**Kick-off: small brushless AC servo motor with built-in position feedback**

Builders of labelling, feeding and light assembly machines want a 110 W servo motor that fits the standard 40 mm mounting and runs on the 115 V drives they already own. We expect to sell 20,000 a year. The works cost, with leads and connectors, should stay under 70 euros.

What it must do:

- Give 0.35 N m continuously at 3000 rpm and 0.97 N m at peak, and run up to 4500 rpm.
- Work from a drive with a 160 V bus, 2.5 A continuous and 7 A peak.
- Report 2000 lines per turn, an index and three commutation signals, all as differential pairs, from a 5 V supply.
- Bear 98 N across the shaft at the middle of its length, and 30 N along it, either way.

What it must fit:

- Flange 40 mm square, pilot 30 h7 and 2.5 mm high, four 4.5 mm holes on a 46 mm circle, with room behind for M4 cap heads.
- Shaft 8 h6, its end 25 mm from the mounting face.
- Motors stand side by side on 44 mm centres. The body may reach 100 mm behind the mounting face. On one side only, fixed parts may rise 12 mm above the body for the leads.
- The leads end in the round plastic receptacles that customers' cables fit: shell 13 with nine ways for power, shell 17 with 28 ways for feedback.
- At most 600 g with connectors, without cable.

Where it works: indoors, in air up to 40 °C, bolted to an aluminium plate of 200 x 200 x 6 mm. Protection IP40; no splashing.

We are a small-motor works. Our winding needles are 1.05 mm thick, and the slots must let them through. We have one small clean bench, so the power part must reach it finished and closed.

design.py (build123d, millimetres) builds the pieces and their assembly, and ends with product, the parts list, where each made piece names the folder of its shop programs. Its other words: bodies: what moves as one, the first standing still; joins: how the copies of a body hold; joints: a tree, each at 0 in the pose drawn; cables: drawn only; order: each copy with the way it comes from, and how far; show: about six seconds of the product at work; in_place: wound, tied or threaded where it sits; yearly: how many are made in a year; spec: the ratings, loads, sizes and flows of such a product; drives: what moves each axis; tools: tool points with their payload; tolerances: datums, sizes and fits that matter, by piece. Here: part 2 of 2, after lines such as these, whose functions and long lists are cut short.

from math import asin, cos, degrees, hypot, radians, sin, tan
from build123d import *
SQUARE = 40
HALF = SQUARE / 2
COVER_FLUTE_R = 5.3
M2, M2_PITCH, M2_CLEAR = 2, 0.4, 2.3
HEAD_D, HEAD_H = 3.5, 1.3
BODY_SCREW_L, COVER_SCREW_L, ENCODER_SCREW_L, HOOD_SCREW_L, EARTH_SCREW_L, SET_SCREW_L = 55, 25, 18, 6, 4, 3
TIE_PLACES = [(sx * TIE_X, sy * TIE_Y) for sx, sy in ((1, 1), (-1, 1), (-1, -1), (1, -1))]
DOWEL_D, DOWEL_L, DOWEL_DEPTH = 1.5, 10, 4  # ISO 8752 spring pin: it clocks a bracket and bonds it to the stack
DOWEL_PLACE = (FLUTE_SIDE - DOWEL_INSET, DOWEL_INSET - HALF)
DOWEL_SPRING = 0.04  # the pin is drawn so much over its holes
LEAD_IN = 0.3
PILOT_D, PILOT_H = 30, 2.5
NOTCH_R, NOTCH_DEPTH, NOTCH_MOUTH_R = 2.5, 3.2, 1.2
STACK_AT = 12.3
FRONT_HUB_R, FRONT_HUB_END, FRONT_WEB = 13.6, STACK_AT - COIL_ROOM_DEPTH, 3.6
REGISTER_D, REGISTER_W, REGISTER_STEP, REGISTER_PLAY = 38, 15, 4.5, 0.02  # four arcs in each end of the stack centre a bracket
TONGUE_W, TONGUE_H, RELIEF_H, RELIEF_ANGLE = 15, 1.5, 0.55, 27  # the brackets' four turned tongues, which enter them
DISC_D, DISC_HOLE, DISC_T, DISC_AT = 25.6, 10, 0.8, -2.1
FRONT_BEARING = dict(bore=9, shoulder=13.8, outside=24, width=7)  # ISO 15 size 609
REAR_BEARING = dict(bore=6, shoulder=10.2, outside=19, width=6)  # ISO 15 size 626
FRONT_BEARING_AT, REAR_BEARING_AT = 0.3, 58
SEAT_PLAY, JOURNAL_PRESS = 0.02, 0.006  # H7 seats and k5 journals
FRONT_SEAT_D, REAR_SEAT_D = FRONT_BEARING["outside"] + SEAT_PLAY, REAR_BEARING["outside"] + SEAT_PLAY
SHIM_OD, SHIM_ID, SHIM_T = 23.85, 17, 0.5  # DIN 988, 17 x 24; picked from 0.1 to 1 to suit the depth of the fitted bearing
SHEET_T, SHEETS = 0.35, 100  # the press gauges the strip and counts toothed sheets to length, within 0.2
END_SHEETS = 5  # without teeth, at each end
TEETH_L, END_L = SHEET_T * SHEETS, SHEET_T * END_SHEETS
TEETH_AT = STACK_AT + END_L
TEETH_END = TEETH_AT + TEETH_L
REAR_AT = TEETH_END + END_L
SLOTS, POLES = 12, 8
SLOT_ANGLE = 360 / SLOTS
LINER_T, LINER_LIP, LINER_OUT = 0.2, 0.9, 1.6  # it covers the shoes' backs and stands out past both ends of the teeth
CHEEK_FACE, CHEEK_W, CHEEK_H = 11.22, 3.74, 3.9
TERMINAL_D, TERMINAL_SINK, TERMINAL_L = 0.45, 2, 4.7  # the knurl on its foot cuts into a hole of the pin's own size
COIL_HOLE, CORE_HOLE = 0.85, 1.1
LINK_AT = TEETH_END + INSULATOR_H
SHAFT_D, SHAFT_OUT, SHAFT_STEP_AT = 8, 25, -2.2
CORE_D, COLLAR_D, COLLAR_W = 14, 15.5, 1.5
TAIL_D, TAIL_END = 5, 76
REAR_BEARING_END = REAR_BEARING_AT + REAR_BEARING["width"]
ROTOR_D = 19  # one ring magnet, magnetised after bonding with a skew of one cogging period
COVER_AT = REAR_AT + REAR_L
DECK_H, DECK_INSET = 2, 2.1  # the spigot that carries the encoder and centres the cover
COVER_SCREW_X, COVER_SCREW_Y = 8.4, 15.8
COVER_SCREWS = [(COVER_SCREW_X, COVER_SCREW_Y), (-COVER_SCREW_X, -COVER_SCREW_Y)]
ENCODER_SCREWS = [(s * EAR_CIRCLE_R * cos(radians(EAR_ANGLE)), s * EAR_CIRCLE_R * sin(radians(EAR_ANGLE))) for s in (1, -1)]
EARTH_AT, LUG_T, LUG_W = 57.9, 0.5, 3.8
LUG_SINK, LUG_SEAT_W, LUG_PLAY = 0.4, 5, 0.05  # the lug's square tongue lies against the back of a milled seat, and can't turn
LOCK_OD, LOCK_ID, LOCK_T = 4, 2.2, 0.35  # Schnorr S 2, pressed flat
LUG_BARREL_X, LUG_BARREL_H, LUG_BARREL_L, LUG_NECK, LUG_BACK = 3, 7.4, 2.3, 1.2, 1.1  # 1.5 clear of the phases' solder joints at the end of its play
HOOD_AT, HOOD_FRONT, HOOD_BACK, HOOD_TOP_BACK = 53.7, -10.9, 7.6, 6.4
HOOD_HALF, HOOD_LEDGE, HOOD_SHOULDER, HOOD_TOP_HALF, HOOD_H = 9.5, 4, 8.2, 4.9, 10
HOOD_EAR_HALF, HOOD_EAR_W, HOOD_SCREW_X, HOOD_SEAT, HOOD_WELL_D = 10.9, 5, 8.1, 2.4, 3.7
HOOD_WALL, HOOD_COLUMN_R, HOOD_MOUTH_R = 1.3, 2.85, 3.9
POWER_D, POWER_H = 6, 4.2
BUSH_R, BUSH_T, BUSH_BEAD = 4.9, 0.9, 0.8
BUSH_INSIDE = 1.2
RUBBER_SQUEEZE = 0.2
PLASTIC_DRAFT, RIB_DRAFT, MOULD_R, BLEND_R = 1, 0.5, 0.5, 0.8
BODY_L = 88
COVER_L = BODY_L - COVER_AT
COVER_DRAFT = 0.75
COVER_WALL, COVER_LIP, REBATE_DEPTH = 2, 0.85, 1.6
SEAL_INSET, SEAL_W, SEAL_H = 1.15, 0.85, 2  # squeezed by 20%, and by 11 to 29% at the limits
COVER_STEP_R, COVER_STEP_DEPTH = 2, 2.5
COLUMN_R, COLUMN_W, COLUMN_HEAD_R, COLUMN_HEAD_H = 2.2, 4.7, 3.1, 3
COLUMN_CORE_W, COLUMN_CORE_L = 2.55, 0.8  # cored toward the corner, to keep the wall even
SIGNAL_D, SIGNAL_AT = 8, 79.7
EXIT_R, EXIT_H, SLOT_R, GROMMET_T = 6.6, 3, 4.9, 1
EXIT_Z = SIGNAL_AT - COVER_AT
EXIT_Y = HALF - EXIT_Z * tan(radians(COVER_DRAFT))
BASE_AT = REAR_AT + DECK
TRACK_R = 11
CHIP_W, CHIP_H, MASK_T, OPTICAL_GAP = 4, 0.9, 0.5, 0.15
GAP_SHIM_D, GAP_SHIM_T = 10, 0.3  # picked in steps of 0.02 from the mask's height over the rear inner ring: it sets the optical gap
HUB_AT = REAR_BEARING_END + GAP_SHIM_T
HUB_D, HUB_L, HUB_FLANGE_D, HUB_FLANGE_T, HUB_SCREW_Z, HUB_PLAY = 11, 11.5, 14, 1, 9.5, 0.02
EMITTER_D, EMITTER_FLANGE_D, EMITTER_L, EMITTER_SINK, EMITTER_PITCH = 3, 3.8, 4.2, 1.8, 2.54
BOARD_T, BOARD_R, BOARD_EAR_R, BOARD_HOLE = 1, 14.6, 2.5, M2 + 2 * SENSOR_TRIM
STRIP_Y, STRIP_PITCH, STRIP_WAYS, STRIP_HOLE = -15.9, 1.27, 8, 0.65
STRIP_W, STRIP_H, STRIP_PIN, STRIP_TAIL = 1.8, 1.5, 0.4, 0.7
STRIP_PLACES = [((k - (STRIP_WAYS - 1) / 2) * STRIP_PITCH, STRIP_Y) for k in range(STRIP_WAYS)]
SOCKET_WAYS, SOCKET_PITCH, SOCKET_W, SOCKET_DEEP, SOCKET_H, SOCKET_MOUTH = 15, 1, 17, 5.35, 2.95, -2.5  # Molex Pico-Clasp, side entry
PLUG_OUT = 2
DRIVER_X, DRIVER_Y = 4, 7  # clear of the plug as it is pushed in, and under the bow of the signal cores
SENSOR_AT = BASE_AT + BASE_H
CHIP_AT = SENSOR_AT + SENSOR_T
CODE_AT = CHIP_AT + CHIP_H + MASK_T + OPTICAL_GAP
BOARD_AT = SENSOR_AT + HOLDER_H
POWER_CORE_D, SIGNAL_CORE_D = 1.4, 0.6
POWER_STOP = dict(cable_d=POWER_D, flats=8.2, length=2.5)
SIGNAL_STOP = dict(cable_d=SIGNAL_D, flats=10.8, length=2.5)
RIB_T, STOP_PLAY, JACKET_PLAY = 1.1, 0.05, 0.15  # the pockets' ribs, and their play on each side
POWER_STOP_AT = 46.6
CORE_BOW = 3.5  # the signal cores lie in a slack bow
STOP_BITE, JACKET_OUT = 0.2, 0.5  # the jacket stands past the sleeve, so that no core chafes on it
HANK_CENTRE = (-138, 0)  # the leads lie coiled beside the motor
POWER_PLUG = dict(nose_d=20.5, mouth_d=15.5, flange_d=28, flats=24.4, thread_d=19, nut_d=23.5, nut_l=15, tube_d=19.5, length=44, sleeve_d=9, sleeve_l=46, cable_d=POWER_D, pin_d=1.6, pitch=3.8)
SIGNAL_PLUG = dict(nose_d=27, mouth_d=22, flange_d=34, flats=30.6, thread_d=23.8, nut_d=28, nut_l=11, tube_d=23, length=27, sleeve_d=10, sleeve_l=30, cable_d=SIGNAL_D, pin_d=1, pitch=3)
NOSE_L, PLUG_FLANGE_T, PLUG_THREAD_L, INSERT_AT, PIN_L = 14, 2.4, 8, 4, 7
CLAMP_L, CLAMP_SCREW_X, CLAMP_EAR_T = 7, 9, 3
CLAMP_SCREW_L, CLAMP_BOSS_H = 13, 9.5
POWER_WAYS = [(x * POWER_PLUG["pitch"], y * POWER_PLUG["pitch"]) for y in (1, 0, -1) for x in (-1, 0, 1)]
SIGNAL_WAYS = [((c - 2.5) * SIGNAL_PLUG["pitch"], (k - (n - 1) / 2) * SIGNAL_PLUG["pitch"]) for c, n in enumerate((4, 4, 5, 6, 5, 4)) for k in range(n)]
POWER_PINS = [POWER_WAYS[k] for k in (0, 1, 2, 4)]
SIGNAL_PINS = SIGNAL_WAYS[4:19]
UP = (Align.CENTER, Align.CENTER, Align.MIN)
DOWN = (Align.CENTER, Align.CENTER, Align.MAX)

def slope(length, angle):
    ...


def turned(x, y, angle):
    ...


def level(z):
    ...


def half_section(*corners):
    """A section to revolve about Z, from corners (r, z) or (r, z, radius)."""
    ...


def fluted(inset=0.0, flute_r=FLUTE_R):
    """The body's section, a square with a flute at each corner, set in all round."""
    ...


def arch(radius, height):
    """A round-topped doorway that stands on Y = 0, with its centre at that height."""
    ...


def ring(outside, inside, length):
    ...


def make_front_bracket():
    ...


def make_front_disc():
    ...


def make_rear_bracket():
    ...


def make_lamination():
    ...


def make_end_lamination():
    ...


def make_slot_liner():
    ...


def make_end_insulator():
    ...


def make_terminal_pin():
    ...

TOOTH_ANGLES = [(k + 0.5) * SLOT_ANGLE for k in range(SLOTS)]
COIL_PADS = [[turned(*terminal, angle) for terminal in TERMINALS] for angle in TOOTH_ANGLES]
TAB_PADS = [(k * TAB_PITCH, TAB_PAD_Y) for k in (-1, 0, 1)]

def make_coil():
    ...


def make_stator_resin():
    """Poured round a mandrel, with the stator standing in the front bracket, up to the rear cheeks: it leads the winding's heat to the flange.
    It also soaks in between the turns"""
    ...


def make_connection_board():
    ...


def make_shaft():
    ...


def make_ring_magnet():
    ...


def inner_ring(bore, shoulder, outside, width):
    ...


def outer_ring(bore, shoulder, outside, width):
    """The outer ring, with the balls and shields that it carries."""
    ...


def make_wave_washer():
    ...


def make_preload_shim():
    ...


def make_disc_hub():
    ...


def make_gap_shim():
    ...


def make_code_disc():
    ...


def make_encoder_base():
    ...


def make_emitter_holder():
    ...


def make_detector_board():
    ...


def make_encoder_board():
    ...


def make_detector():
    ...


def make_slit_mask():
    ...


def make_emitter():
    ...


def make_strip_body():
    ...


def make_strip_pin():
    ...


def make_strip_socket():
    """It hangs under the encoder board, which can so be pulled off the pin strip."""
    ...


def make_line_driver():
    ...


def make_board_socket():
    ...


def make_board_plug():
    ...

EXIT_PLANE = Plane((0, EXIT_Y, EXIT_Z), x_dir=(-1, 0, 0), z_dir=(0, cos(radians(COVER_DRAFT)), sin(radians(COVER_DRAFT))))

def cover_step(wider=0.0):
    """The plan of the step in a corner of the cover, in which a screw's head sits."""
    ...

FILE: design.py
def make_encoder_cover():
    ceiling, seat = COVER_L - COVER_WALL, COVER_L - COVER_STEP_DEPTH
    with BuildPart() as part:
        extrude(fluted(0, COVER_FLUTE_R), COVER_L, taper=COVER_DRAFT)
        fillet(part.edges().group_by(Axis.Z)[-1], MOULD_R)
        loft([level(z) * fluted(COVER_WALL + slope(z, COVER_DRAFT), COVER_FLUTE_R) for z in (0, ceiling)], ruled=True, mode=Mode.SUBTRACT)
        fillet(part.edges().filter_by_position(Axis.Z, ceiling - 0.01, ceiling + 0.01), LEAD_IN)
        extrude(fluted(COVER_LIP, COVER_FLUTE_R), REBATE_DEPTH, mode=Mode.SUBTRACT)
        # two screw columns, which stand on the rear bracket's deck
        with BuildSketch(level(DECK_H)) as columns:
            with Locations((COVER_SCREW_X - COLUMN_R, COVER_SCREW_Y - COLUMN_R)):
                Rectangle(COLUMN_W, COLUMN_W, align=(Align.MIN, Align.MIN))
            fillet(columns.vertices().sort_by_distance((0, 0))[0], COLUMN_R)
            add(columns.sketch_local, rotation=180)
        extrude(amount=ceiling - DECK_H, taper=-PLASTIC_DRAFT / 2)
        with Locations(level(ceiling)), Locations(*COVER_SCREWS):
            Cone(COLUMN_R, COLUMN_HEAD_R, COLUMN_HEAD_H, align=DOWN)
        for angle in (0, 180):
            extrude(level(COVER_L) * Rot(Z=angle) * cover_step(), -COVER_STEP_DEPTH, taper=PLASTIC_DRAFT, mode=Mode.SUBTRACT)
        with BuildSketch(level(DECK_H)):
            with PolarLocations(0, 2), Locations(Vector(*COVER_SCREWS[0]) + Vector(*turned(COLUMN_CORE_L / 2, 0, 45))):
                SlotCenterToCenter(COLUMN_CORE_L, COLUMN_CORE_W, rotation=45)
        extrude(amount=seat - COVER_WALL - DECK_H, taper=PLASTIC_DRAFT / 2, mode=Mode.SUBTRACT)
        with Locations(level(seat)), Locations(*COVER_SCREWS):
            Cone(M2_CLEAR / 2 - 0.07, M2_CLEAR / 2 - 0.02, COVER_WALL, align=DOWN, mode=Mode.SUBTRACT)
        # pocket for the lead's sleeve: a cheek at each flat, and a forked shelf under it
        pocket_w, shelf = SIGNAL_STOP["flats"] + 2 * STOP_PLAY, HALF - COVER_WALL - slope(ceiling, COVER_DRAFT) - SIGNAL_STOP["length"] - STOP_PLAY
        with BuildSketch(level(ceiling)):
            with Locations((0, shelf - RIB_T)), GridLocations(pocket_w + RIB_T, 0, 2, 1):
                Rectangle(RIB_T, RIB_T + SIGNAL_STOP["length"] + COVER_WALL / 2, align=(Align.CENTER, Align.MIN))
        extrude(amount=EXIT_Z - SIGNAL_D / 2 - ceiling, taper=RIB_DRAFT)
        with BuildSketch(level(ceiling)):
            with Locations((0, shelf)):
                Rectangle(pocket_w + RIB_T, RIB_T, align=(Align.CENTER, Align.MAX))
        extrude(amount=EXIT_Z - ceiling, taper=RIB_DRAFT)
        with BuildSketch(EXIT_PLANE):
            Circle(SIGNAL_D / 2 + JACKET_PLAY)
        extrude(amount=-HALF / 2, mode=Mode.SUBTRACT)
        # half collar behind the lead, and the slot in which the grommet slides
        collar = half_section((0, -0.5), (EXIT_R, -0.5), (EXIT_R - slope(EXIT_H + 0.5, 2), EXIT_H, MOULD_R), (0, EXIT_H))
        revolve(EXIT_PLANE.location * collar, EXIT_PLANE.location.z_axis, 180)
        with BuildSketch(EXIT_PLANE.offset(EXIT_H)):
            with Locations((0, -EXIT_Z / 2)):
                SlotCenterToCenter(EXIT_Z, 2 * (SLOT_R + slope(EXIT_H + 1, 2)), rotation=90)
        extrude(amount=-EXIT_H - COVER_WALL - 0.5, taper=2, mode=Mode.SUBTRACT)
    return part.part


def make_cover_seal():
    with BuildPart() as part:
        with BuildSketch():
            add(fluted(SEAL_INSET, COVER_FLUTE_R))
            add(fluted(SEAL_INSET + SEAL_W, COVER_FLUTE_R), mode=Mode.SUBTRACT)
        extrude(amount=SEAL_H)
    return part.part


def make_encoder_grommet():
    ahead, clear = (Align.CENTER, Align.MAX), SIGNAL_STOP["flats"] / 2 / cos(radians(30)) + 0.5
    with BuildPart() as collar:
        revolve(half_section((0, 0), (EXIT_R + 1, 0), (EXIT_R + 1, GROMMET_T), (EXIT_R - 0.3, GROMMET_T, BLEND_R), (EXIT_R - 0.3, EXIT_H, BLEND_R), (0, EXIT_H)), Axis.Z)
        Box(2 * EXIT_R, EXIT_Z, EXIT_H, align=(*ahead, Align.MIN), mode=Mode.INTERSECT)
    with BuildPart() as part:
        # web that fills the cover's slot
        with BuildSketch():
            Circle(SLOT_R + RUBBER_SQUEEZE)
            Rectangle(2 * (SLOT_R + RUBBER_SQUEEZE), EXIT_Z, align=ahead)
        extrude(amount=-COVER_WALL)
        with Locations((0, -EXIT_Z, -COVER_LIP)):
            Box(2 * EXIT_R, 2 * REBATE_DEPTH, COVER_WALL, align=DOWN, mode=Mode.SUBTRACT)
        # lips outside and inside the wall
        with BuildSketch():
            Rectangle(2 * EXIT_R, EXIT_Z, align=ahead)
        extrude(amount=GROMMET_T)
        fillet(part.edges().group_by(Axis.Z)[-1].filter_by(Axis.Y), MOULD_R)
        with BuildSketch(level(-COVER_WALL)):
            with Locations((0, -clear)):
                Rectangle(2 * SLOT_R + 1.8, EXIT_Z - clear - DECK_H - 0.5, align=ahead)
        extrude(amount=-GROMMET_T)
        # front half of the collar, blended into the outer lip
        add(collar.part)
        Hole((SIGNAL_D - RUBBER_SQUEEZE) / 2)
    return part.part


def hood_doorway(radius):
    """An opening round the power lead that widens toward the hood's foot."""
    jamb = turned(radius, 0, PLASTIC_DRAFT)
    sill = jamb[0] + slope(POWER_H + jamb[1], PLASTIC_DRAFT)
    with BuildSketch(Plane.XZ.offset(-HOOD_FRONT)) as door:
        with BuildLine():
            crown = ThreePointArc((jamb[0], POWER_H + jamb[1]), (0, POWER_H + radius), (-jamb[0], POWER_H + jamb[1]))
            Polyline(crown @ 1, (-sill, 0), (sill, 0), crown @ 0)
        make_face()
    return door.sketch


def hood_ears(inset):
    with BuildSketch() as plan:
        RectangleRounded(2 * (HOOD_EAR_HALF - inset), HOOD_EAR_W - 2 * inset, MOULD_R - inset)
        Rectangle(2 * (HOOD_HALF - inset - 0.1), 2 * HOOD_EAR_W)
        fillet([v for v in plan.vertices() if abs(v.X) < HOOD_HALF and abs(v.Y) < HOOD_EAR_W / 2 + 0.01], BLEND_R + inset)
    return plan.sketch


def make_power_hood():
    lean, ledge_half = slope(HOOD_H, PLASTIC_DRAFT), HOOD_HALF - slope(HOOD_LEDGE, PLASTIC_DRAFT)
    room_h, room_half = HOOD_H - HOOD_WALL, HOOD_SHOULDER - 0.8
    screws = [(-HOOD_SCREW_X, 0), (HOOD_SCREW_X, 0)]
    with BuildPart() as room:
        with BuildSketch(Plane.XZ):
            Polygon((0, 0), (room_half, 0), (room_half - 0.1, HOOD_SEAT), (HOOD_TOP_HALF - 0.8, room_h), (0, room_h), align=None)
            mirror(about=Plane.YZ)
        extrude(amount=HALF, both=True)
        with BuildSketch(Plane.YZ):
            Polygon((HOOD_FRONT + HOOD_WALL, 0), (HOOD_BACK - HOOD_WALL, 0), (HOOD_TOP_BACK - HOOD_WALL + lean, room_h), (HOOD_FRONT + HOOD_WALL + lean, room_h), align=None)
        extrude(amount=HALF, both=True, mode=Mode.INTERSECT)
        fillet(room.edges().group_by(Axis.Z)[-1], MOULD_R)
        with Locations(*screws):
            Cone(HOOD_COLUMN_R - lean, HOOD_COLUMN_R + lean, HOOD_H, align=UP, mode=Mode.SUBTRACT)
        # pocket for the lead's sleeve: a rib before and behind it, and a pad that keeps its lower flat on the stack
        pocket, pitch = POWER_STOP_AT + POWER_STOP["length"] / 2 - HOOD_AT, POWER_STOP["length"] + 2 * STOP_PLAY + RIB_T
        with BuildSketch(level(room_h)):
            with Locations((0, pocket)), GridLocations(0, pitch, 1, 2):
                Rectangle(2 * HOOD_HALF, RIB_T)
        extrude(amount=-room_h, taper=RIB_DRAFT, mode=Mode.SUBTRACT)
        with Locations((0, pocket, POWER_H + POWER_STOP["flats"] / 2 + STOP_PLAY)):
            Box(2 * HOOD_HALF, pitch, HOOD_WALL, align=UP, mode=Mode.SUBTRACT)
    with BuildPart() as part:
        with BuildSketch(Plane.XZ) as section:
            Polygon((0, 0), (HOOD_HALF, 0), (ledge_half, HOOD_LEDGE), (HOOD_SHOULDER, HOOD_LEDGE), (HOOD_TOP_HALF, HOOD_H), (0, HOOD_H), align=None)
            mirror(about=Plane.YZ)
            fillet([v for v in section.vertices() if abs(abs(v.X) - HOOD_TOP_HALF) < 0.01], 1.5)
            fillet([v for v in section.vertices() if abs(abs(v.X) - HOOD_SHOULDER) < 0.01], 0.8)
        extrude(amount=HALF, both=True)
        with BuildSketch(Plane.YZ):
            Polygon((HOOD_FRONT, 0), (HOOD_BACK, 0), (HOOD_TOP_BACK, HOOD_H), (HOOD_FRONT + lean, HOOD_H), align=None)
        extrude(amount=HALF, both=True, mode=Mode.INTERSECT)
        for end, radius in ((0, MOULD_R / 2), (-1, 2 * MOULD_R)):
            fillet(part.faces().sort_by(Axis.Y)[end].edges().filter_by_position(Axis.Z, HOOD_LEDGE - 0.1, HOOD_H + 1), radius)
        # ears, blended into the sides, with a well for each screw's head
        loft([level(z) * hood_ears(slope(z, PLASTIC_DRAFT)) for z in (0, HOOD_LEDGE)], ruled=True)
        add(room.part, mode=Mode.SUBTRACT)
        with Locations(level(HOOD_SEAT)), Locations(*screws):
            Cone(HOOD_WELL_D / 2, HOOD_WELL_D / 2 + lean, HOOD_H, align=UP, mode=Mode.SUBTRACT)
            Hole(M2_CLEAR / 2)
        # mouth for the bush, and the lead's way through the ribs
        extrude(hood_doorway(HOOD_MOUTH_R), HOOD_WALL + BUSH_INSIDE, dir=(0, 1, 0), mode=Mode.SUBTRACT)
        extrude(hood_doorway(POWER_D / 2 + JACKET_PLAY), -HOOD_FRONT, dir=(0, 1, 0), mode=Mode.SUBTRACT)
    return part.part


def make_power_bush():
    """Z runs along the lead, toward the shaft end; the hood's front wall lies between Z = 0 and the inner flange."""
    with BuildPart() as part:
        extrude(arch(BUSH_R, POWER_H), BUSH_T)
        fillet(part.edges().group_by(Axis.Z)[-1].filter_by_position(Axis.Y, 1, HOOD_H), 0.25)
        with Locations((0, POWER_H, BUSH_T)):
            Cone(POWER_D / 2 + BUSH_BEAD, (POWER_D + BUSH_BEAD) / 2, BUSH_BEAD, align=UP)  # bead round the lead
        extrude(arch(HOOD_MOUTH_R + RUBBER_SQUEEZE, POWER_H), -HOOD_WALL - BUSH_INSIDE)
        with BuildSketch(level(-HOOD_WALL - 0.1)):
            Rectangle(2 * BUSH_R + 0.6, POWER_H + 1.5, align=(Align.CENTER, Align.MIN))
        extrude(amount=0.1 - BUSH_INSIDE)
        with Locations((0, POWER_H)):
            Hole((POWER_D - RUBBER_SQUEEZE) / 2)
    return part.part


def make_earth_lug():
    with BuildPart() as part:
        Box(LUG_W, LUG_W, LUG_T, align=UP)
        with Locations((LUG_BARREL_X, LUG_BACK)):
            Box(LUG_BARREL_X, LUG_NECK, LUG_T, align=(Align.MAX, Align.MAX, Align.MIN))
            Box(LUG_T, LUG_NECK, LUG_BARREL_H - 0.7, align=(Align.CENTER, Align.MAX, Align.MIN))
        Hole(1.1)
        with BuildSketch(Plane.XZ.offset(-LUG_BACK)):
            with Locations((LUG_BARREL_X, LUG_BARREL_H)):
                Circle(0.95)
                Circle(CORE_HOLE / 2, mode=Mode.SUBTRACT)
        extrude(amount=LUG_BARREL_L)
    return part.part


def make_earth_washer():
    return ring(LOCK_OD, LOCK_ID, LOCK_T)


def stop_sleeve(cable_d, flats, length):
    """A sleeve as it is crimped onto a lead's jacket."""
    with BuildPart() as part:
        with BuildSketch():
            RegularPolygon(flats / 2, 6, major_radius=False)
            Circle(cable_d / 2 - STOP_BITE, mode=Mode.SUBTRACT)
        extrude(amount=length)
    return part.part


# Fasteners

def pan_screw(length, d=M2, head_d=HEAD_D, head_h=HEAD_H):
    with BuildPart() as part:
        revolve(half_section((0, -length), (0.38 * d, -length), (d / 2, 0.12 * d - length), (d / 2, 0), (head_d / 2, 0), (head_d / 2, head_h, 0.65 * head_h), (0, head_h)), Axis.Z)
        for plane in (Plane.XZ, Plane.YZ):
            with BuildSketch(plane):
                Polygon((-0.2 * d, 0.25 * head_h), (0.2 * d, 0.25 * head_h), (0.55 * d, head_h), (-0.55 * d, head_h), align=None)
            extrude(amount=0.12 * d, both=True, mode=Mode.SUBTRACT)
    return part.part


def make_set_screw():
    with BuildPart() as part:
        Cylinder(M2 / 2, SET_SCREW_L, align=DOWN)
        chamfer(part.edges().sort_by(Axis.Z)[0], 0.25)
        with BuildSketch():
            RegularPolygon(0.45, 6, major_radius=False)
        extrude(amount=-1.2, mode=Mode.SUBTRACT)
    return part.part


def make_dowel():
    with BuildPart() as part:
        Cylinder((DOWEL_D + DOWEL_SPRING) / 2, DOWEL_L, align=UP)
        chamfer(part.edges().filter_by(GeomType.CIRCLE), 0.2)
        Hole(0.3 * DOWEL_D)
        Box(DOWEL_D, 0.2, DOWEL_L, align=(Align.MIN, Align.CENTER, Align.MIN), mode=Mode.SUBTRACT)
    return part.part


# Connectors

def receptacle(ways, nose_d, mouth_d, flange_d, flats, thread_d, pin_d, **_):
    with BuildPart() as part:
        with BuildSketch():
            Circle(flange_d / 2)
            Rectangle(flange_d, flats, mode=Mode.INTERSECT)
        extrude(amount=PLUG_FLANGE_T)
        Cylinder(nose_d / 2, NOSE_L, align=UP)
        chamfer(part.edges().sort_by(Axis.Z)[-1], 0.6)
        Cylinder(thread_d / 2, PLUG_THREAD_L, align=DOWN)
        for z in (5.5, 8.5, 11.5):  # the coupling thread's turns as rings
            revolve(half_section((nose_d / 2, z - 0.9), (nose_d / 2, z + 0.9), (nose_d / 2 - 0.9, z + 0.5), (nose_d / 2 - 0.9, z - 0.5)), Axis.Z, mode=Mode.SUBTRACT)
        with BuildSketch(level(INSERT_AT)):
            Circle(mouth_d / 2)
            with PolarLocations(mouth_d / 2, 5, 90):
                Rectangle(1.4, 1.6)
            with Locations((0, mouth_d / 2)):
                Rectangle(3, 1.4)  # master keyway
        extrude(amount=NOSE_L, mode=Mode.SUBTRACT)
        with Locations(*ways):
            Hole(pin_d / 2 + 0.4)
    return part.part


def backshell(thread_d, nut_d, nut_l, tube_d, length, sleeve_d, **_):
    with BuildPart() as part:
        revolve(half_section((thread_d / 2, 0), (nut_d / 2, 0), (nut_d / 2, -nut_l, 0.6), (tube_d / 2 + 0.6, -nut_l), (tube_d / 2, -length, 1), (sleeve_d / 2, -length),
                             (sleeve_d / 2, 2 - length), (tube_d / 2 - 1.8, 2 - length), (tube_d / 2 - 1.2, -PLUG_THREAD_L - 1), (thread_d / 2, -PLUG_THREAD_L - 1)), Axis.Z)
        # grip ribs
        with BuildSketch(level(-nut_l)):
            with PolarLocations((nut_d + tube_d) / 4 - 0.3, 8, 22.5):
                RectangleRounded((nut_d - tube_d) / 2, 2.2, 0.6)
        extrude(amount=-length / 4)
        # fixed jaw of the cable clamp, with a boss for each screw
        with BuildSketch(level(-length)):
            Circle(tube_d / 2 - 1)
            Rectangle(tube_d, tube_d, align=(Align.CENTER, Align.MIN), mode=Mode.SUBTRACT)
            Circle(sleeve_d / 2, mode=Mode.SUBTRACT)
        extrude(amount=-CLAMP_L)
        with Locations(Plane.XZ), Locations((0, -length - CLAMP_L / 2)), GridLocations(2 * CLAMP_SCREW_X, 0, 2, 1):
            Cylinder(CLAMP_L / 2 - 0.3, CLAMP_BOSS_H, align=UP)
            Hole(1.1)
    return part.part


def clamp_bar(sleeve_d, **_):
    with BuildPart() as part:
        with BuildSketch(Plane.XZ.offset(-1)):
            SlotCenterToCenter(2 * CLAMP_SCREW_X, CLAMP_L - 0.6)
        extrude(amount=-CLAMP_EAR_T)
        with BuildSketch():
            Circle(sleeve_d / 2 + 2)
            with Locations((0, 1)):
                Rectangle(HALF, HALF, align=(Align.CENTER, Align.MAX), mode=Mode.SUBTRACT)
        extrude(amount=CLAMP_L / 2 - 0.3, both=True)
        Hole(sleeve_d / 2 - RUBBER_SQUEEZE)
        with Locations(Plane.XZ), GridLocations(2 * CLAMP_SCREW_X, 0, 2, 1):
            Hole(1.55)
    return part.part


def pin_contact(pin_d, **_):
    with BuildPart() as part:
        revolve(half_section((0, -PLUG_THREAD_L), (pin_d / 2 + 0.4, -PLUG_THREAD_L), (pin_d / 2 + 0.4, INSERT_AT), (pin_d / 2, INSERT_AT),
                             (pin_d / 2, INSERT_AT + PIN_L, 0.4 * pin_d), (0, INSERT_AT + PIN_L)), Axis.Z)
    return part.part


def sleeve(sleeve_d, cable_d, sleeve_l, **_):
    return ring(sleeve_d, cable_d, sleeve_l)


# Places

MOTOR = Plane((0, 0, HALF), x_dir=(-1, 0, 0), z_dir=(0, 1, 0)).location


def at(station, x=0, y=0):
    return MOTOR * Pos(x, y, station)


def on_top(station, x=0, height=0):
    return Pos(x, station, SQUARE + height)


def lying(plug, x, y, heading):
    """A connector that lies on a flat of its flange."""
    return Plane((x, y, plug["flats"] / 2), x_dir=(*turned(0, 1, heading), 0), z_dir=(*turned(1, 0, heading), 0)).location


def clamp_place(plug):
    return Pos(Z=-plug["length"] - CLAMP_L / 2)


def sleeve_end(plug):
    return 2 - plug["length"] - plug["sleeve_l"]


FLIP = Rot(X=180)
POWER_STOP_PLACE = at(POWER_STOP_AT, 0, HALF + POWER_H)
SIGNAL_STOP_PLACE = at(COVER_AT) * EXIT_PLANE.offset(-COVER_WALL).location * FLIP * Rot(Z=90)
LUG_PLACE = on_top(EARTH_AT, 0, -LUG_SINK)
POWER_PLACE = lying(POWER_PLUG, 34, -59, 6)
SIGNAL_PLACE = lying(SIGNAL_PLUG, -17, -100, -16)

if __name__ == "__main__":
    lamination, end_lamination, liner, insulator = make_lamination(), make_end_lamination(), make_slot_liner(), make_end_insulator()
    coil, terminal_pin = make_coil(), make_terminal_pin()
    dowel, set_screw, clamp_screw = make_dowel(), make_set_screw(), pan_screw(CLAMP_SCREW_L, 2.9, 5.5, 2.4)
    body_screw, cover_screw, encoder_screw, hood_screw = map(pan_screw, (BODY_SCREW_L, COVER_SCREW_L, ENCODER_SCREW_L, HOOD_SCREW_L))
    strip_pin, line_driver, power_pin, signal_pin = make_strip_pin(), make_line_driver(), pin_contact(**POWER_PLUG), pin_contact(**SIGNAL_PLUG)
    clamps = [POWER_PLACE * clamp_place(POWER_PLUG), SIGNAL_PLACE * clamp_place(SIGNAL_PLUG)]
    assembly = Compound(children=[
        at(0) * make_front_bracket(),  # Front bracket-1
        at(DISC_AT) * make_front_disc(),  # Front disc-1
        at(REAR_AT) * make_rear_bracket(),  # Rear bracket-1
        *[at(TEETH_AT + k * SHEET_T) * lamination for k in range(SHEETS)],  # Lamination
        *[at(station + k * SHEET_T) * end_lamination for station in (STACK_AT, TEETH_END) for k in range(END_SHEETS)],  # End lamination
        *[at(TEETH_AT - LINER_OUT) * Rot(Z=k * SLOT_ANGLE) * liner for k in range(SLOTS)],  # Slot liner
        *[place * insulator for place in (at(TEETH_AT) * FLIP, at(TEETH_END))],  # End insulator
        *[at(TEETH_END + CHEEK_H - TERMINAL_SINK, *pad) * terminal_pin for pads in COIL_PADS for pad in pads],  # Terminal pin
        *[at(TEETH_AT) * Rot(Z=angle) * coil for angle in TOOTH_ANGLES],  # Coil
        at(TEETH_AT) * make_stator_resin(),  # Stator resin-1
        at(LINK_AT) * make_connection_board(),  # Connection board-1
        *[at(station, *DOWEL_PLACE) * dowel for station in (STACK_AT - DOWEL_DEPTH, REAR_AT + DOWEL_DEPTH - DOWEL_L)],  # Dowel
        *[at(NOTCH_DEPTH, *place) * FLIP * body_screw for place in TIE_PLACES],  # Body screw
        at(0) * make_shaft(),  # Shaft-1
        at(TEETH_AT) * make_ring_magnet(),  # Ring magnet-1
        at(FRONT_BEARING_AT) * inner_ring(**FRONT_BEARING),  # Front bearing inner-1
        at(FRONT_BEARING_AT) * outer_ring(**FRONT_BEARING),  # Front bearing outer-1
        at(REAR_BEARING_AT) * inner_ring(**REAR_BEARING),  # Rear bearing inner-1
        at(REAR_BEARING_AT) * outer_ring(**REAR_BEARING),  # Rear bearing outer-1
        at(FRONT_BEARING_AT - SHIM_T) * make_preload_shim(),  # Preload shim-1
        at(DISC_AT + DISC_T) * make_wave_washer(),  # Wave washer-1
        at(BASE_AT) * make_encoder_base(),  # Encoder base-1
        at(SENSOR_AT) * make_detector_board(),  # Detector board-1
        at(CHIP_AT, 0, -TRACK_R) * make_detector(),  # Detector-1
        at(CHIP_AT + CHIP_H, 0, -TRACK_R) * make_slit_mask(),  # Slit mask-1
        at(CHIP_AT, 0, STRIP_Y) * make_strip_body(),  # Strip body-1
        *[at(SENSOR_AT - STRIP_TAIL, *place) * strip_pin for place in STRIP_PLACES],  # Strip pin
        at(REAR_BEARING_END) * make_gap_shim(),  # Gap shim-1
        at(HUB_AT) * make_disc_hub(),  # Disc hub-1
        at(CODE_AT) * make_code_disc(),  # Code disc-1
        *[at(HUB_AT + HUB_SCREW_Z) * Rot(Z=angle) * Rot(Y=90) * Pos(Z=(HUB_D - HUB_PLAY) / 2) * set_screw for angle in (0, 90)],  # Set screw
        at(SENSOR_AT) * make_emitter_holder(),  # Emitter holder-1
        at(BOARD_AT - EMITTER_SINK, 0, -TRACK_R) * make_emitter(),  # Emitter-1
        at(BOARD_AT) * make_encoder_board(),  # Encoder board-1
        at(BOARD_AT, 0, STRIP_Y) * make_strip_socket(),  # Strip socket-1
        *[at(BOARD_AT + BOARD_T, x, DRIVER_Y) * line_driver for x in (-DRIVER_X, DRIVER_X)],  # Line driver
        at(BOARD_AT + BOARD_T, 0, SOCKET_MOUTH) * make_board_socket(),  # Board socket-1
        at(BOARD_AT + BOARD_T + SOCKET_H / 2, 0, SOCKET_MOUTH) * make_board_plug(),  # Board plug-1
        *[at(BOARD_AT + BOARD_T, *place) * encoder_screw for place in ENCODER_SCREWS],  # Encoder screw
        at(COVER_AT) * make_cover_seal(),  # Cover seal-1
        at(COVER_AT) * make_encoder_cover(),  # Encoder cover-1
        at(COVER_AT) * EXIT_PLANE.location * make_encoder_grommet(),  # Encoder grommet-1
        SIGNAL_STOP_PLACE * stop_sleeve(**SIGNAL_STOP),  # Signal lead stop-1
        *[at(BODY_L - COVER_STEP_DEPTH, *place) * cover_screw for place in COVER_SCREWS],  # Cover screw
        LUG_PLACE * make_earth_lug(),  # Earth lug-1
        LUG_PLACE * Pos(Z=LUG_T) * make_earth_washer(),  # Earth washer-1
        LUG_PLACE * Pos(Z=LUG_T + LOCK_T) * pan_screw(EARTH_SCREW_L),  # Earth screw-1
        POWER_STOP_PLACE * stop_sleeve(**POWER_STOP),  # Power lead stop-1
        on_top(HOOD_AT + HOOD_FRONT) * Rot(X=90) * make_power_bush(),  # Power bush-1
        on_top(HOOD_AT) * make_power_hood(),  # Power hood-1
        *[on_top(HOOD_AT, x, HOOD_SEAT) * hood_screw for x in (-HOOD_SCREW_X, HOOD_SCREW_X)],  # Hood screw
        POWER_PLACE * receptacle(POWER_WAYS, **POWER_PLUG),  # Power plug-1
        POWER_PLACE * backshell(**POWER_PLUG),  # Power backshell-1
        clamps[0] * clamp_bar(**POWER_PLUG),  # Power clamp-1
        POWER_PLACE * Pos(Z=sleeve_end(POWER_PLUG)) * sleeve(**POWER_PLUG),  # Power sleeve-1
        *[POWER_PLACE * Pos(*way) * power_pin for way in POWER_PINS],  # Power contact
        SIGNAL_PLACE * receptacle(SIGNAL_WAYS, **SIGNAL_PLUG),  # Signal plug-1
        SIGNAL_PLACE * backshell(**SIGNAL_PLUG),  # Signal backshell-1
        clamps[1] * clamp_bar(**SIGNAL_PLUG),  # Signal clamp-1
        SIGNAL_PLACE * Pos(Z=sleeve_end(SIGNAL_PLUG)) * sleeve(**SIGNAL_PLUG),  # Signal sleeve-1
        *[SIGNAL_PLACE * Pos(*way) * signal_pin for way in SIGNAL_PINS],  # Signal contact
        *[clamp * Pos(x, 1 + CLAMP_EAR_T) * Rot(X=-90) * clamp_screw for clamp in clamps for x in (-CLAMP_SCREW_X, CLAMP_SCREW_X)],  # Clamp screw
    ])


# Leads

FRONT, REAR, ABOVE, BELOW = [0, -1, 0], [0, 1, 0], [0, 0, 1], [0, 0, -1]


def point(place, x=0, y=0, z=0):
    return list((place * Pos(x, y, z)).position)


def heading(place, sign=1):
    return list(place.z_axis.direction * sign)


def radial(angle):
    return [-cos(radians(angle)), 0, sin(radians(angle))]


def cable(d, finish, points, start, end):
    """A cable through points; between its ends it runs from each point's last neighbour toward the next."""
    spots = [Vector(*p) for p in points]
    ways = [start, *[list(((b - a).normalized() + (c - b).normalized()).normalized()) for a, b, c in zip(spots, spots[1:], spots[2:])], end]
    return {"d": d, "finish": finish, "through": [["stator", list(p), way] for p, way in zip(points, ways)]}


def coiled(first, turns):
    """Points of the leads' coil, from (radius, height) at every 45 degrees."""
    return [(HANK_CENTRE[0] + r * cos(radians(first + 45 * k)), HANK_CENTRE[1] + r * sin(radians(first + 45 * k)), z) for k, (r, z) in enumerate(turns)]


def into_plug(place, plug):
    return [point(place, z=sleeve_end(plug) - 8), point(place, z=sleeve_end(plug)), point(place, z=4 - plug["length"])]


def plug_cores(place, plug, pins, d, colours):
    return [cable(d, f"{colour} plastic", [point(place, x / 3, y / 3, 4 - plug["length"]), point(place, x, y, -PLUG_THREAD_L)], heading(place), heading(place)) for (x, y), colour in zip(pins, colours)]


_, POWER_JACKET_AT, POWER_Z = point(POWER_STOP_PLACE, z=POWER_STOP["length"] + JACKET_OUT)
SIGNAL_JACKET_Z = HALF + EXIT_Y - COVER_WALL - SIGNAL_STOP["length"] - JACKET_OUT
POWER_ROUTE = [(0, POWER_JACKET_AT, POWER_Z), (0, 42, POWER_Z), (-2.5, 34.5, 44.8), (-8.5, 29.5, 47.8), (-19, 26.5, 52.5), (-29, 27.5, 56), (-39.5, 31.5, 55.5), (-53.5, 39, 48), (-80, 46, 36),
               *coiled(90, [(42, 26), (41, 17), (41, 8), (42, 4), (45, 3), (48, 3), (50, 3), (51, 3), (52, 3), (53, 3), (54, 3), (55, 3), (56, 3), (57, 3), (58, 3), (64, 4),
                            (68, 16), (66, 32), (60, 38), (58, 33)]), (-140, -58, 28), (-105, -69, 18), *into_plug(POWER_PLACE, POWER_PLUG)]
SIGNAL_ROUTE = [(0, SIGNAL_AT, SIGNAL_JACKET_Z), (0, SIGNAL_AT, 42.6), (-1.4, 78.6, 48), (-6.2, 76.3, 53), (-17.5, 72, 56.3), (-41.5, 62, 53.5), (-67, 63, 51), (-84, 66.5, 48), (-101, 69, 41.5),
                (-138, 57, 28), *coiled(135, [(51, 18), (50, 11), (49, 10), (51, 10), (53, 10), (54, 10), (55, 10), (57, 10), (59, 10), (59, 10), (58, 12), (57, 17), (56, 18), (57, 18), (57, 18),
                                              (59, 19), (62, 20), (66, 20), (70, 19)]), (-138, -71, 17), (-108, -78, 15), *into_plug(SIGNAL_PLACE, SIGNAL_PLUG)]
PHASE_COLOURS = ["red", "white", "black", "green"]
SIGNAL_COLOURS = ["blue", "blue", "green", "green", "yellow", "yellow", "red", "black", "grey", "brown", "brown", "orange", "orange", "white", "white"]


def copies(name, count):
    return [f"{name}-{k + 1}" for k in range(count)]


def made(folder, material, finish, **more):
    return {"folder": folder, "material": material, "finish": finish, **more}


def bought(name, material, finish, grams, **more):
    return {"bought": name, "material": material, "finish": finish, "grams": grams, **more}


def screw(length, finish, patch=True):
    return bought(f"pan head screw M2x{length}, head to JIS B1111" + patch * ", with thread-lock patch", "steel", finish, round(0.08 + 0.02 * length, 2),
                  threads=[{"male": True, "d": M2, "pitch": M2_PITCH, "from": [0, 0, 0], "to": [0, 0, -length]}])


def put(names, way=None, travel=None):
    return {"put": [names] if isinstance(names, str) else names, **({"from": way, "travel": travel} if way else {})}


def fit(d, z, size):
    """A round face about a piece's Z axis, with its band on the size as drawn."""
    return {"at": [0, 0, z], "d": d, "size": size}


def connector_steps(name, place, pins, screws):
    return [put(f"{name} plug-1"), put(copies(f"{name} contact", len(pins)), heading(place, -1), 25), put(f"{name} backshell-1", heading(place, -1), 15),
            put(f"{name} sleeve-1", heading(place, -1), 15), put(f"{name} clamp-1", ABOVE, 15), put(screws, ABOVE, 15)]


LINERS, COILS, TERMINAL_PINS, STRIP_PINS = copies("Slot liner", SLOTS), copies("Coil", SLOTS), copies("Terminal pin", 2 * SLOTS), copies("Strip pin", STRIP_WAYS)
END_LAMINATIONS = copies("End lamination", 2 * END_SHEETS)
LAMINATIONS = [*END_LAMINATIONS[:END_SHEETS], *copies("Lamination", SHEETS), *END_LAMINATIONS[END_SHEETS:]]
POWER_UNIT = "AMP CPC 13-9 power connector with backshell and cable clamp, 600 V, 13 A"
SIGNAL_UNIT = "AMP CPC 17-28 signal connector with backshell and cable clamp"
STRIP_UNIT = f"long pin header, 8 pins {STRIP_PIN} square at 1.27, 1 A"
BOARD_UNIT = "Molex Pico-Clasp 15-way side-entry socket with keyed plug, 1 A, 105 C"
SENSOR_UNIT = "six-channel encoder photo-IC, 4 x 4 DFN, 5 V, 125 C, with its 2000-line slit mask fitted"

product = {
    "name": "Brushless AC servo motor, 40 mm flange, 2000-line encoder",
    "yearly": 20000,
    "pieces": {
        "Front bracket": made("front_bracket", "aluminium A380", "aluminium", set=True),  # bright only on face and pilot, and painted black round its sides
        "Front disc": made("front_disc", "steel DC01", "nickel"),
        "Rear bracket": made("rear_bracket", "aluminium A380", "#2b2a2e paint", set=True),
        "Lamination": made("lamination", "electrical steel M270-35A", "#2b2a2e paint"),  # the strip comes with insulating bonding varnish on both faces
        "End lamination": made("end_lamination", "electrical steel M270-35A", "#2b2a2e paint"),  # from the same strip
        "Slot liner": made("slot_liner", "PET", "white plastic"),
        "End insulator": made("end_insulator", "PA6-GF30 V0", "#e6dfc8 plastic"),
        "Coil": made("coil", "copper", "copper", flexible=True),
        "Terminal pin": bought(f"tinned terminal pin {TERMINAL_D} x {TERMINAL_L} with knurled foot", "phosphor bronze", "tin", 0.006),
        "Stator resin": bought("potting epoxy resin, alumina-filled, 1.2 W/mK, class F, poured", "epoxy", "clear", 17),
        "Connection board": made("connection_board", "FR4", "green plastic"),
        "Dowel": bought(f"slotted spring pin ISO 8752, {DOWEL_D} x {DOWEL_L}", "spring steel", "steel", 0.09),
        "Body screw": screw(BODY_SCREW_L, "blackened steel"),
        "Shaft": made("shaft", "steel C45", "steel"),
        "Ring magnet": bought(f"radial NdFeB N42SH ring magnet {ROTOR_D} x {CORE_D} x {TEETH_L:g}, {POLES} poles skewed by 15 degrees", "neodymium", "nickel", 34),
        "Front bearing inner": {"bought": "BEARING 609"},  # both bearings are shielded and greased for life
        "Front bearing outer": {"bought": "BEARING 609"},
        "Rear bearing inner": {"bought": "BEARING 626"},
        "Rear bearing outer": {"bought": "BEARING 626"},
        "Preload shim": bought("shim washer DIN 988, 17 x 24 x 0.5", "steel", "steel", 0.85),
        "Wave washer": bought("wave spring washer for a 24 mm bearing seat, free height 1.6, 40 N at 1.1", "spring steel", "blackened steel", 0.45, flexible=True),
        "Encoder base": made("encoder_base", "PPS-GF40", "#5a4632 plastic"),
        "Detector board": made("detector_board", "FR4", "green plastic"),
        "Detector": bought(SENSOR_UNIT, "epoxy", "black plastic", 0.05),
        "Slit mask": bought(SENSOR_UNIT, "glass", "clear", 0.02),
        "Strip body": bought(STRIP_UNIT, "nylon", "black plastic", 0.04),
        "Strip pin": bought(STRIP_UNIT, "brass", "gold", 0.013),
        "Gap shim": bought(f"precision shim washer {TAIL_D} x {GAP_SHIM_D} x {GAP_SHIM_T}", "steel", "steel", 0.14),
        "Disc hub": made("disc_hub", "aluminium 6061-T6", "aluminium"),
        "Code disc": bought("chromed glass code disc 26 x 8 x 1: 2000 lines, index, 8-pole commutation tracks", "glass", "clear", 1.2),
        "Set screw": {"bought": "ISO4026 M2x3"},  # with a thread-lock patch
        "Emitter holder": made("emitter_holder", "PPS-GF40", "black plastic"),
        "Emitter": bought("collimated infrared emitter, 3 mm, 850 nm, 20 mA, 125 C", "epoxy", "clear", 0.1),
        "Encoder board": made("encoder_board", "FR4", "green plastic"),
        "Strip socket": bought("socket strip, 8 ways at 1.27, 4.4 high, 1 A", "nylon", "black plastic", 0.15),
        "Line driver": bought("quad RS-422 line driver, TSSOP-16, 5 V, 125 C", "epoxy", "black plastic", 0.06),
        "Board socket": bought(BOARD_UNIT, "nylon", "#e6dfc8 plastic", 0.3),
        "Board plug": bought(BOARD_UNIT, "nylon", "white plastic", 0.2),
        "Encoder screw": screw(ENCODER_SCREW_L, "zinc steel"),
        "Cover seal": made("cover_seal", "silicone", "black rubber"),
        "Encoder cover": made("encoder_cover", "PBT-GF30", "#2b2a2e plastic"),
        "Encoder grommet": made("encoder_grommet", "silicone", "black rubber"),
        "Signal lead stop": bought("hexagon crimp sleeve, strain relief for 8 mm cable", "aluminium", "aluminium", 0.3),
        "Cover screw": screw(COVER_SCREW_L, "blackened steel"),
        "Earth lug": bought("flag ring terminal M2 with square tongue, for the earth wire", "copper", "tin", 0.14),
        "Earth washer": bought("serrated safety washer Schnorr S 2", "spring steel", "zinc steel", 0.02),
        "Earth screw": screw(EARTH_SCREW_L, "zinc steel", patch=False),
        "Power lead stop": bought("hexagon crimp sleeve, strain relief for 6 mm cable", "aluminium", "aluminium", 0.2),
        "Power bush": made("power_bush", "silicone", "black rubber"),
        "Power hood": made("power_hood", "PBT-GF30 V0", "#2b2a2e plastic"),
        "Hood screw": screw(HOOD_SCREW_L, "zinc steel"),
        "Power plug": bought(POWER_UNIT, "nylon", "black plastic", 6),
        "Power backshell": bought(POWER_UNIT, "nylon", "black plastic", 9),
        "Power clamp": bought(POWER_UNIT, "nylon", "black plastic", 0.6),
        "Power sleeve": bought("heat-shrink sleeve, 9 x 46 as shrunk", "rubber", "black rubber", 1.8),
        "Power contact": bought("AMP type III+ crimp pin contact, size 16, 13 A", "brass", "gold", 0.4),
        "Signal plug": bought(SIGNAL_UNIT, "nylon", "black plastic", 10),
        "Signal backshell": bought(SIGNAL_UNIT, "nylon", "black plastic", 8),
        "Signal clamp": bought(SIGNAL_UNIT, "nylon", "black plastic", 0.6),
        "Signal sleeve": bought("heat-shrink sleeve, 10 x 30 as shrunk", "rubber", "black rubber", 1),
        "Signal contact": bought("AMP 20 DF crimp pin contact, size 20", "brass", "gold", 0.2),
        "Clamp screw": {"bought": f"TAPPING 2.9x{CLAMP_SCREW_L}"},
    },
    "bodies": {
        "stator": [],
        "rotor": ["Shaft-1", "Ring magnet-1", "Front bearing inner-1", "Rear bearing inner-1", "Gap shim-1", "Disc hub-1", "Code disc-1", *copies("Set screw", 2)],
    },
    "joins": [
        *[[a, b, "weld"] for a, b in zip(LAMINATIONS, LAMINATIONS[1:])],  # two laser seams along the bonded stack
        *[["Dowel-1", name, "press"] for name in ("Front bracket-1", *END_LAMINATIONS[:END_SHEETS])],
        *[["Dowel-2", name, "press"] for name in ("Rear bracket-1", *END_LAMINATIONS[END_SHEETS:])],
        *[[name, "Stator resin-1", "glue"] for name in (*LINERS, *copies("End insulator", 2), "Front bracket-1")],
        *[[name, "End insulator-2", "press"] for name in TERMINAL_PINS],
        *[[name, other, "solder"] for k, name in enumerate(TERMINAL_PINS) for other in (COILS[k // 2], "Connection board-1")],
        ["Front bracket-1", "Front disc-1", "stake"],
        ["Ring magnet-1", "Shaft-1", "glue"],  # elastic epoxy of 200% elongation, cured at 120 C with the ring centred in a fixture
        ["Front bearing inner-1", "Shaft-1", "press"],
        ["Rear bearing inner-1", "Shaft-1", "press"],
        ["Rear bracket-1", "Rear bearing outer-1", "stake"],
        ["Rear bearing outer-1", "Rear bracket-1", "glue"],  # against creep only
        ["Encoder base-1", "Rear bracket-1", "glue"],  # it can't shift once the read head is aligned
        ["Code disc-1", "Disc hub-1", "glue"],
        ["Detector board-1", "Encoder base-1", "glue"],
        ["Detector-1", "Detector board-1", "solder"],
        ["Slit mask-1", "Detector-1", "glue"],
        *[[name, "Detector board-1", "solder"] for name in STRIP_PINS],
        *[[name, "Encoder board-1", "solder"] for name in ("Strip socket-1", "Emitter-1", "Board socket-1", *copies("Line driver", 2))],
        *[[name, "Power plug-1", "press"] for name in copies("Power contact", len(POWER_PINS))],  # each latches in by its own lances
        *[[name, "Signal plug-1", "press"] for name in copies("Signal contact", len(SIGNAL_PINS))],  # each latches in by its own lances
        *[[f"{name} clamp-1", f"{name} sleeve-1", "clamp"] for name in ("Power", "Signal")],
    ],
    "joints": [{"name": "shaft", "type": "hinge", "on": "stator", "moves": "rotor", "at": [0, 0, HALF], "axis": REAR}],
    # With hot magnets: 1.9 A for the rated torque and 5.7 A for the peak, which at 4500 rpm takes 130 V of the 160 V bus
    # A phase has 1.93 ohms. At the rated torque the motor loses 32 W; on a 200 x 200 x 6 aluminium plate it has 2.0 K/W,
    #   so in 40 C air the winding reaches about 105 C (liners 130 C) and the encoder about 85 C (socket 105 C).
    "drives": [{"joint": "shaft", "by": ["Coil-1", "Ring magnet-1"], "rated": 0.35, "peak": 0.97, "speed": 4500 * 6, "brake": False}],
    "tools": [{"on": "Shaft-1", "at": [0, -SHAFT_OUT / 2, HALF], "payload_kg": 10}],  # the rated radial load
    # Motor rail: three phases from the servo drive, 115 V class (160 V bus), 1.9 A continuous and 5.7 A peak. Power contacts 1 to 3
    #   lead over the black lead (4 x 0.5 mm2, cross-linked insulation, 600 V, 125 C) to the connection board's tab and the coils in star;
    #   contact 5 leads to the earth lug.
    # Earth: from the lug through the rear bracket and its spring pin to the welded stack, and through the other pin to the front bracket.
    # Encoder rail: 5 V from the drive, 250 mA at most, over the grey lead (15 x 0.08 mm2) to the board plug. The encoder board feeds the
    #   emitter and, over the pin strip, the detector; its two line drivers return A, B, Z, U, V and W as pairs to the drive's feedback input.
    # There is no brake, fan or thermal switch; fuse, current limit, overload protection and stop circuit belong to the drive.
    "cables": [
        cable(POWER_D, "#2e2e32 plastic", POWER_ROUTE, FRONT, heading(POWER_PLACE)),
        cable(SIGNAL_D, "#7d7268 plastic", SIGNAL_ROUTE, ABOVE, heading(SIGNAL_PLACE)),
        *[cable(POWER_CORE_D, f"{colour} plastic", [(-x / 2, POWER_JACKET_AT, POWER_Z - (0.3 if x else 1.5)), point(at(LINK_AT, x, y))], REAR, REAR) for (x, y), colour in zip(TAB_PADS, PHASE_COLOURS)],
        cable(POWER_CORE_D, "green plastic", [(0.6, POWER_JACKET_AT, POWER_Z + 1.4), point(LUG_PLACE, LUG_BARREL_X, LUG_BACK - LUG_BARREL_L, LUG_BARREL_H)], REAR, REAR),
        *[cable(SIGNAL_CORE_D, f"{colour} plastic", [((k - 7) * 0.35, SIGNAL_AT + (k % 3 + 0.5) * 0.7, SIGNAL_JACKET_Z),
                                           ((k - 7) * 0.7, SIGNAL_AT + CORE_BOW, (SIGNAL_JACKET_Z + HALF + SOCKET_MOUTH + PLUG_OUT) / 2),
                                           point(at(BOARD_AT + BOARD_T + SOCKET_H / 2, (7 - k) * SOCKET_PITCH, SOCKET_MOUTH + PLUG_OUT - 1))], BELOW, BELOW) for k, colour in enumerate(SIGNAL_COLOURS)],
        *plug_cores(POWER_PLACE, POWER_PLUG, POWER_PINS, POWER_CORE_D, PHASE_COLOURS),
        *plug_cores(SIGNAL_PLACE, SIGNAL_PLUG, SIGNAL_PINS, SIGNAL_CORE_D, SIGNAL_COLOURS),
    ],
    "order": [
        put(LAMINATIONS[0]),
        *[put(name, REAR, 5) for name in LAMINATIONS[1:]],
        put(LINERS, REAR, 45),
        put("End insulator-1", FRONT, 10),
        {"group": "terminal ring", "steps": [put("End insulator-2"), put(TERMINAL_PINS, REAR, 5)]},
        put("@terminal ring", REAR, 10),
        {"put": COILS, "in_place": "wound"},  # a laser strips the enamel off each start and finish, and the needle wraps it on its pin
        {"group": "front end", "steps": [put("Front bracket-1"), put("Dowel-1", REAR, 10)]},
        put("@front end", FRONT, 20),
        {"put": ["Stator resin-1"], "in_place": "poured"},  # under vacuum, with the stack clamped on the bracket
        put("Connection board-1", REAR, 10),
        {"group": "rear end", "steps": [put("Rear bracket-1"), put(["Rear bearing inner-1", "Rear bearing outer-1"], FRONT, 20), put("Dowel-2", FRONT, 10)]},
        put("@rear end", REAR, 20),
        put(copies("Body screw", 4), FRONT, 65),
        {"group": "rotor", "steps": [  # balanced on the collar and the core's front face, then magnetised
            put("Shaft-1"), put("Ring magnet-1", FRONT, 80), put(["Front bearing inner-1", "Front bearing outer-1"], FRONT, 40)]},
        put("@rotor", FRONT, 85),  # pressed home with the rear inner ring on an anvil
        put("Preload shim-1", FRONT, 30),
        put("Wave washer-1", FRONT, 30),
        put("Front disc-1", FRONT, 30),
        {"group": "power lead", "steps": [put("Power bush-1"), put("Power lead stop-1", REAR, 5)]},  # threaded on the lead, and the stop crimped to it
        put("@power lead", ABOVE, 15),  # the phases are soldered before the earth lug stands behind them
        put("Earth lug-1", ABOVE, 15),
        put("Earth washer-1", ABOVE, 15),
        put("Earth screw-1", ABOVE, 15),
        put("Power hood-1", ABOVE, 15),
        put(copies("Hood screw", 2), ABOVE, 15),
        {"group": "power connector", "steps": connector_steps("Power", POWER_PLACE, POWER_PINS, ["Clamp screw-1", "Clamp screw-2"])},
        put("@power connector", ABOVE, 30),  # the power part is now finished, and goes to the clean bench
        put("Encoder base-1", REAR, 20),
        {"group": "read head", "steps": [put("Detector board-1"), put(["Detector-1", "Slit mask-1"], REAR, 5), put(["Strip body-1", *STRIP_PINS], REAR, 5)]},
        put("@read head", REAR, 20),  # held with the mask's marks true to the shaft's axis, under a camera, while UV light cures the glue
        put("Gap shim-1", REAR, 15),
        {"group": "code wheel", "steps": [put("Disc hub-1"), put("Code disc-1", FRONT, 10)]},
        put("@code wheel", REAR, 15),  # it stops on the shim; direct current holds the rotor while the disc's index is turned onto the mask's
        put("Set screw-1", radial(0), 15),  # both are locked in the open, with the hub held down on its shim
        put("Set screw-2", radial(90), 15),
        put("Emitter holder-1", REAR, 15),
        {"group": "main board", "steps": [put("Encoder board-1"), put(["Board socket-1", *copies("Line driver", 2)], REAR, 5), put(["Strip socket-1", "Emitter-1"], FRONT, 5)]},
        put("@main board", REAR, 10),
        put(copies("Encoder screw", 2), REAR, 25),
        {"put": ["Board plug-1"], "path": [[0, 0, 3.5], [0, 15, 0]]},
        put("Cover seal-1", REAR, 25),
        put("Signal lead stop-1", ABOVE, 15),  # it is crimped on the lead, which is plugged in by now and carries it
        put("Encoder grommet-1", ABOVE, 15),  # slid down the lead onto the stop
        put("Encoder cover-1", REAR, 30),
        put(copies("Cover screw", 2), REAR, 30),
        {"group": "signal connector", "steps": connector_steps("Signal", SIGNAL_PLACE, SIGNAL_PINS, ["Clamp screw-3", "Clamp screw-4"])},
        put("@signal connector", ABOVE, 30),
    ],
    "tolerances": {
        "Shaft": {"features": [fit(SHAFT_D, -SHAFT_OUT / 2, "h6"),
                               *[fit(bearing["bore"] + JOURNAL_PRESS, station + bearing["width"] / 2, "h5")
                                 for bearing, station in ((FRONT_BEARING, FRONT_BEARING_AT), (REAR_BEARING, REAR_BEARING_AT))]]},
        "Front bracket": {"features": [fit(PILOT_D, -PILOT_H / 2, "h7"), fit(FRONT_SEAT_D, FRONT_HUB_END / 2, [-SEAT_PLAY, 0]),
                                       fit(REGISTER_D - REGISTER_PLAY, STACK_AT + TONGUE_H / 2, "h7")]},
        "Rear bracket": {"features": [fit(REGISTER_D - REGISTER_PLAY, -TONGUE_H / 2, "h7")]},
        "End lamination": {"features": [fit(REGISTER_D, SHEET_T / 2, [0, 0.07])]},
    },
    "show": [{"move": {"shaft": 90}, "seconds": 0.8}, {"move": {"shaft": 270}, "seconds": 1}, {"move": {"shaft": 0}, "seconds": 1.2}, {"move": {"shaft": 1440}, "seconds": 3, "steady": True}],
    "spec": {
        "grams": 545,  # 500 for the motor, and an estimate of 45 for its two connectors
        "volts": 115, "watts": 110, "ip": 40,
        "mates": [["Front bracket-1", "PCD 46"]],
        "loads": [{"on": "Shaft-1", "newtons": 98, "way": BELOW, "at": [0, -SHAFT_OUT / 2, HALF]}, {"on": "Shaft-1", "newtons": 30, "way": REAR, "at": [0, -SHAFT_OUT, HALF]},
                  {"joint": "shaft", "newton_metres": 0.97}],
    },
}
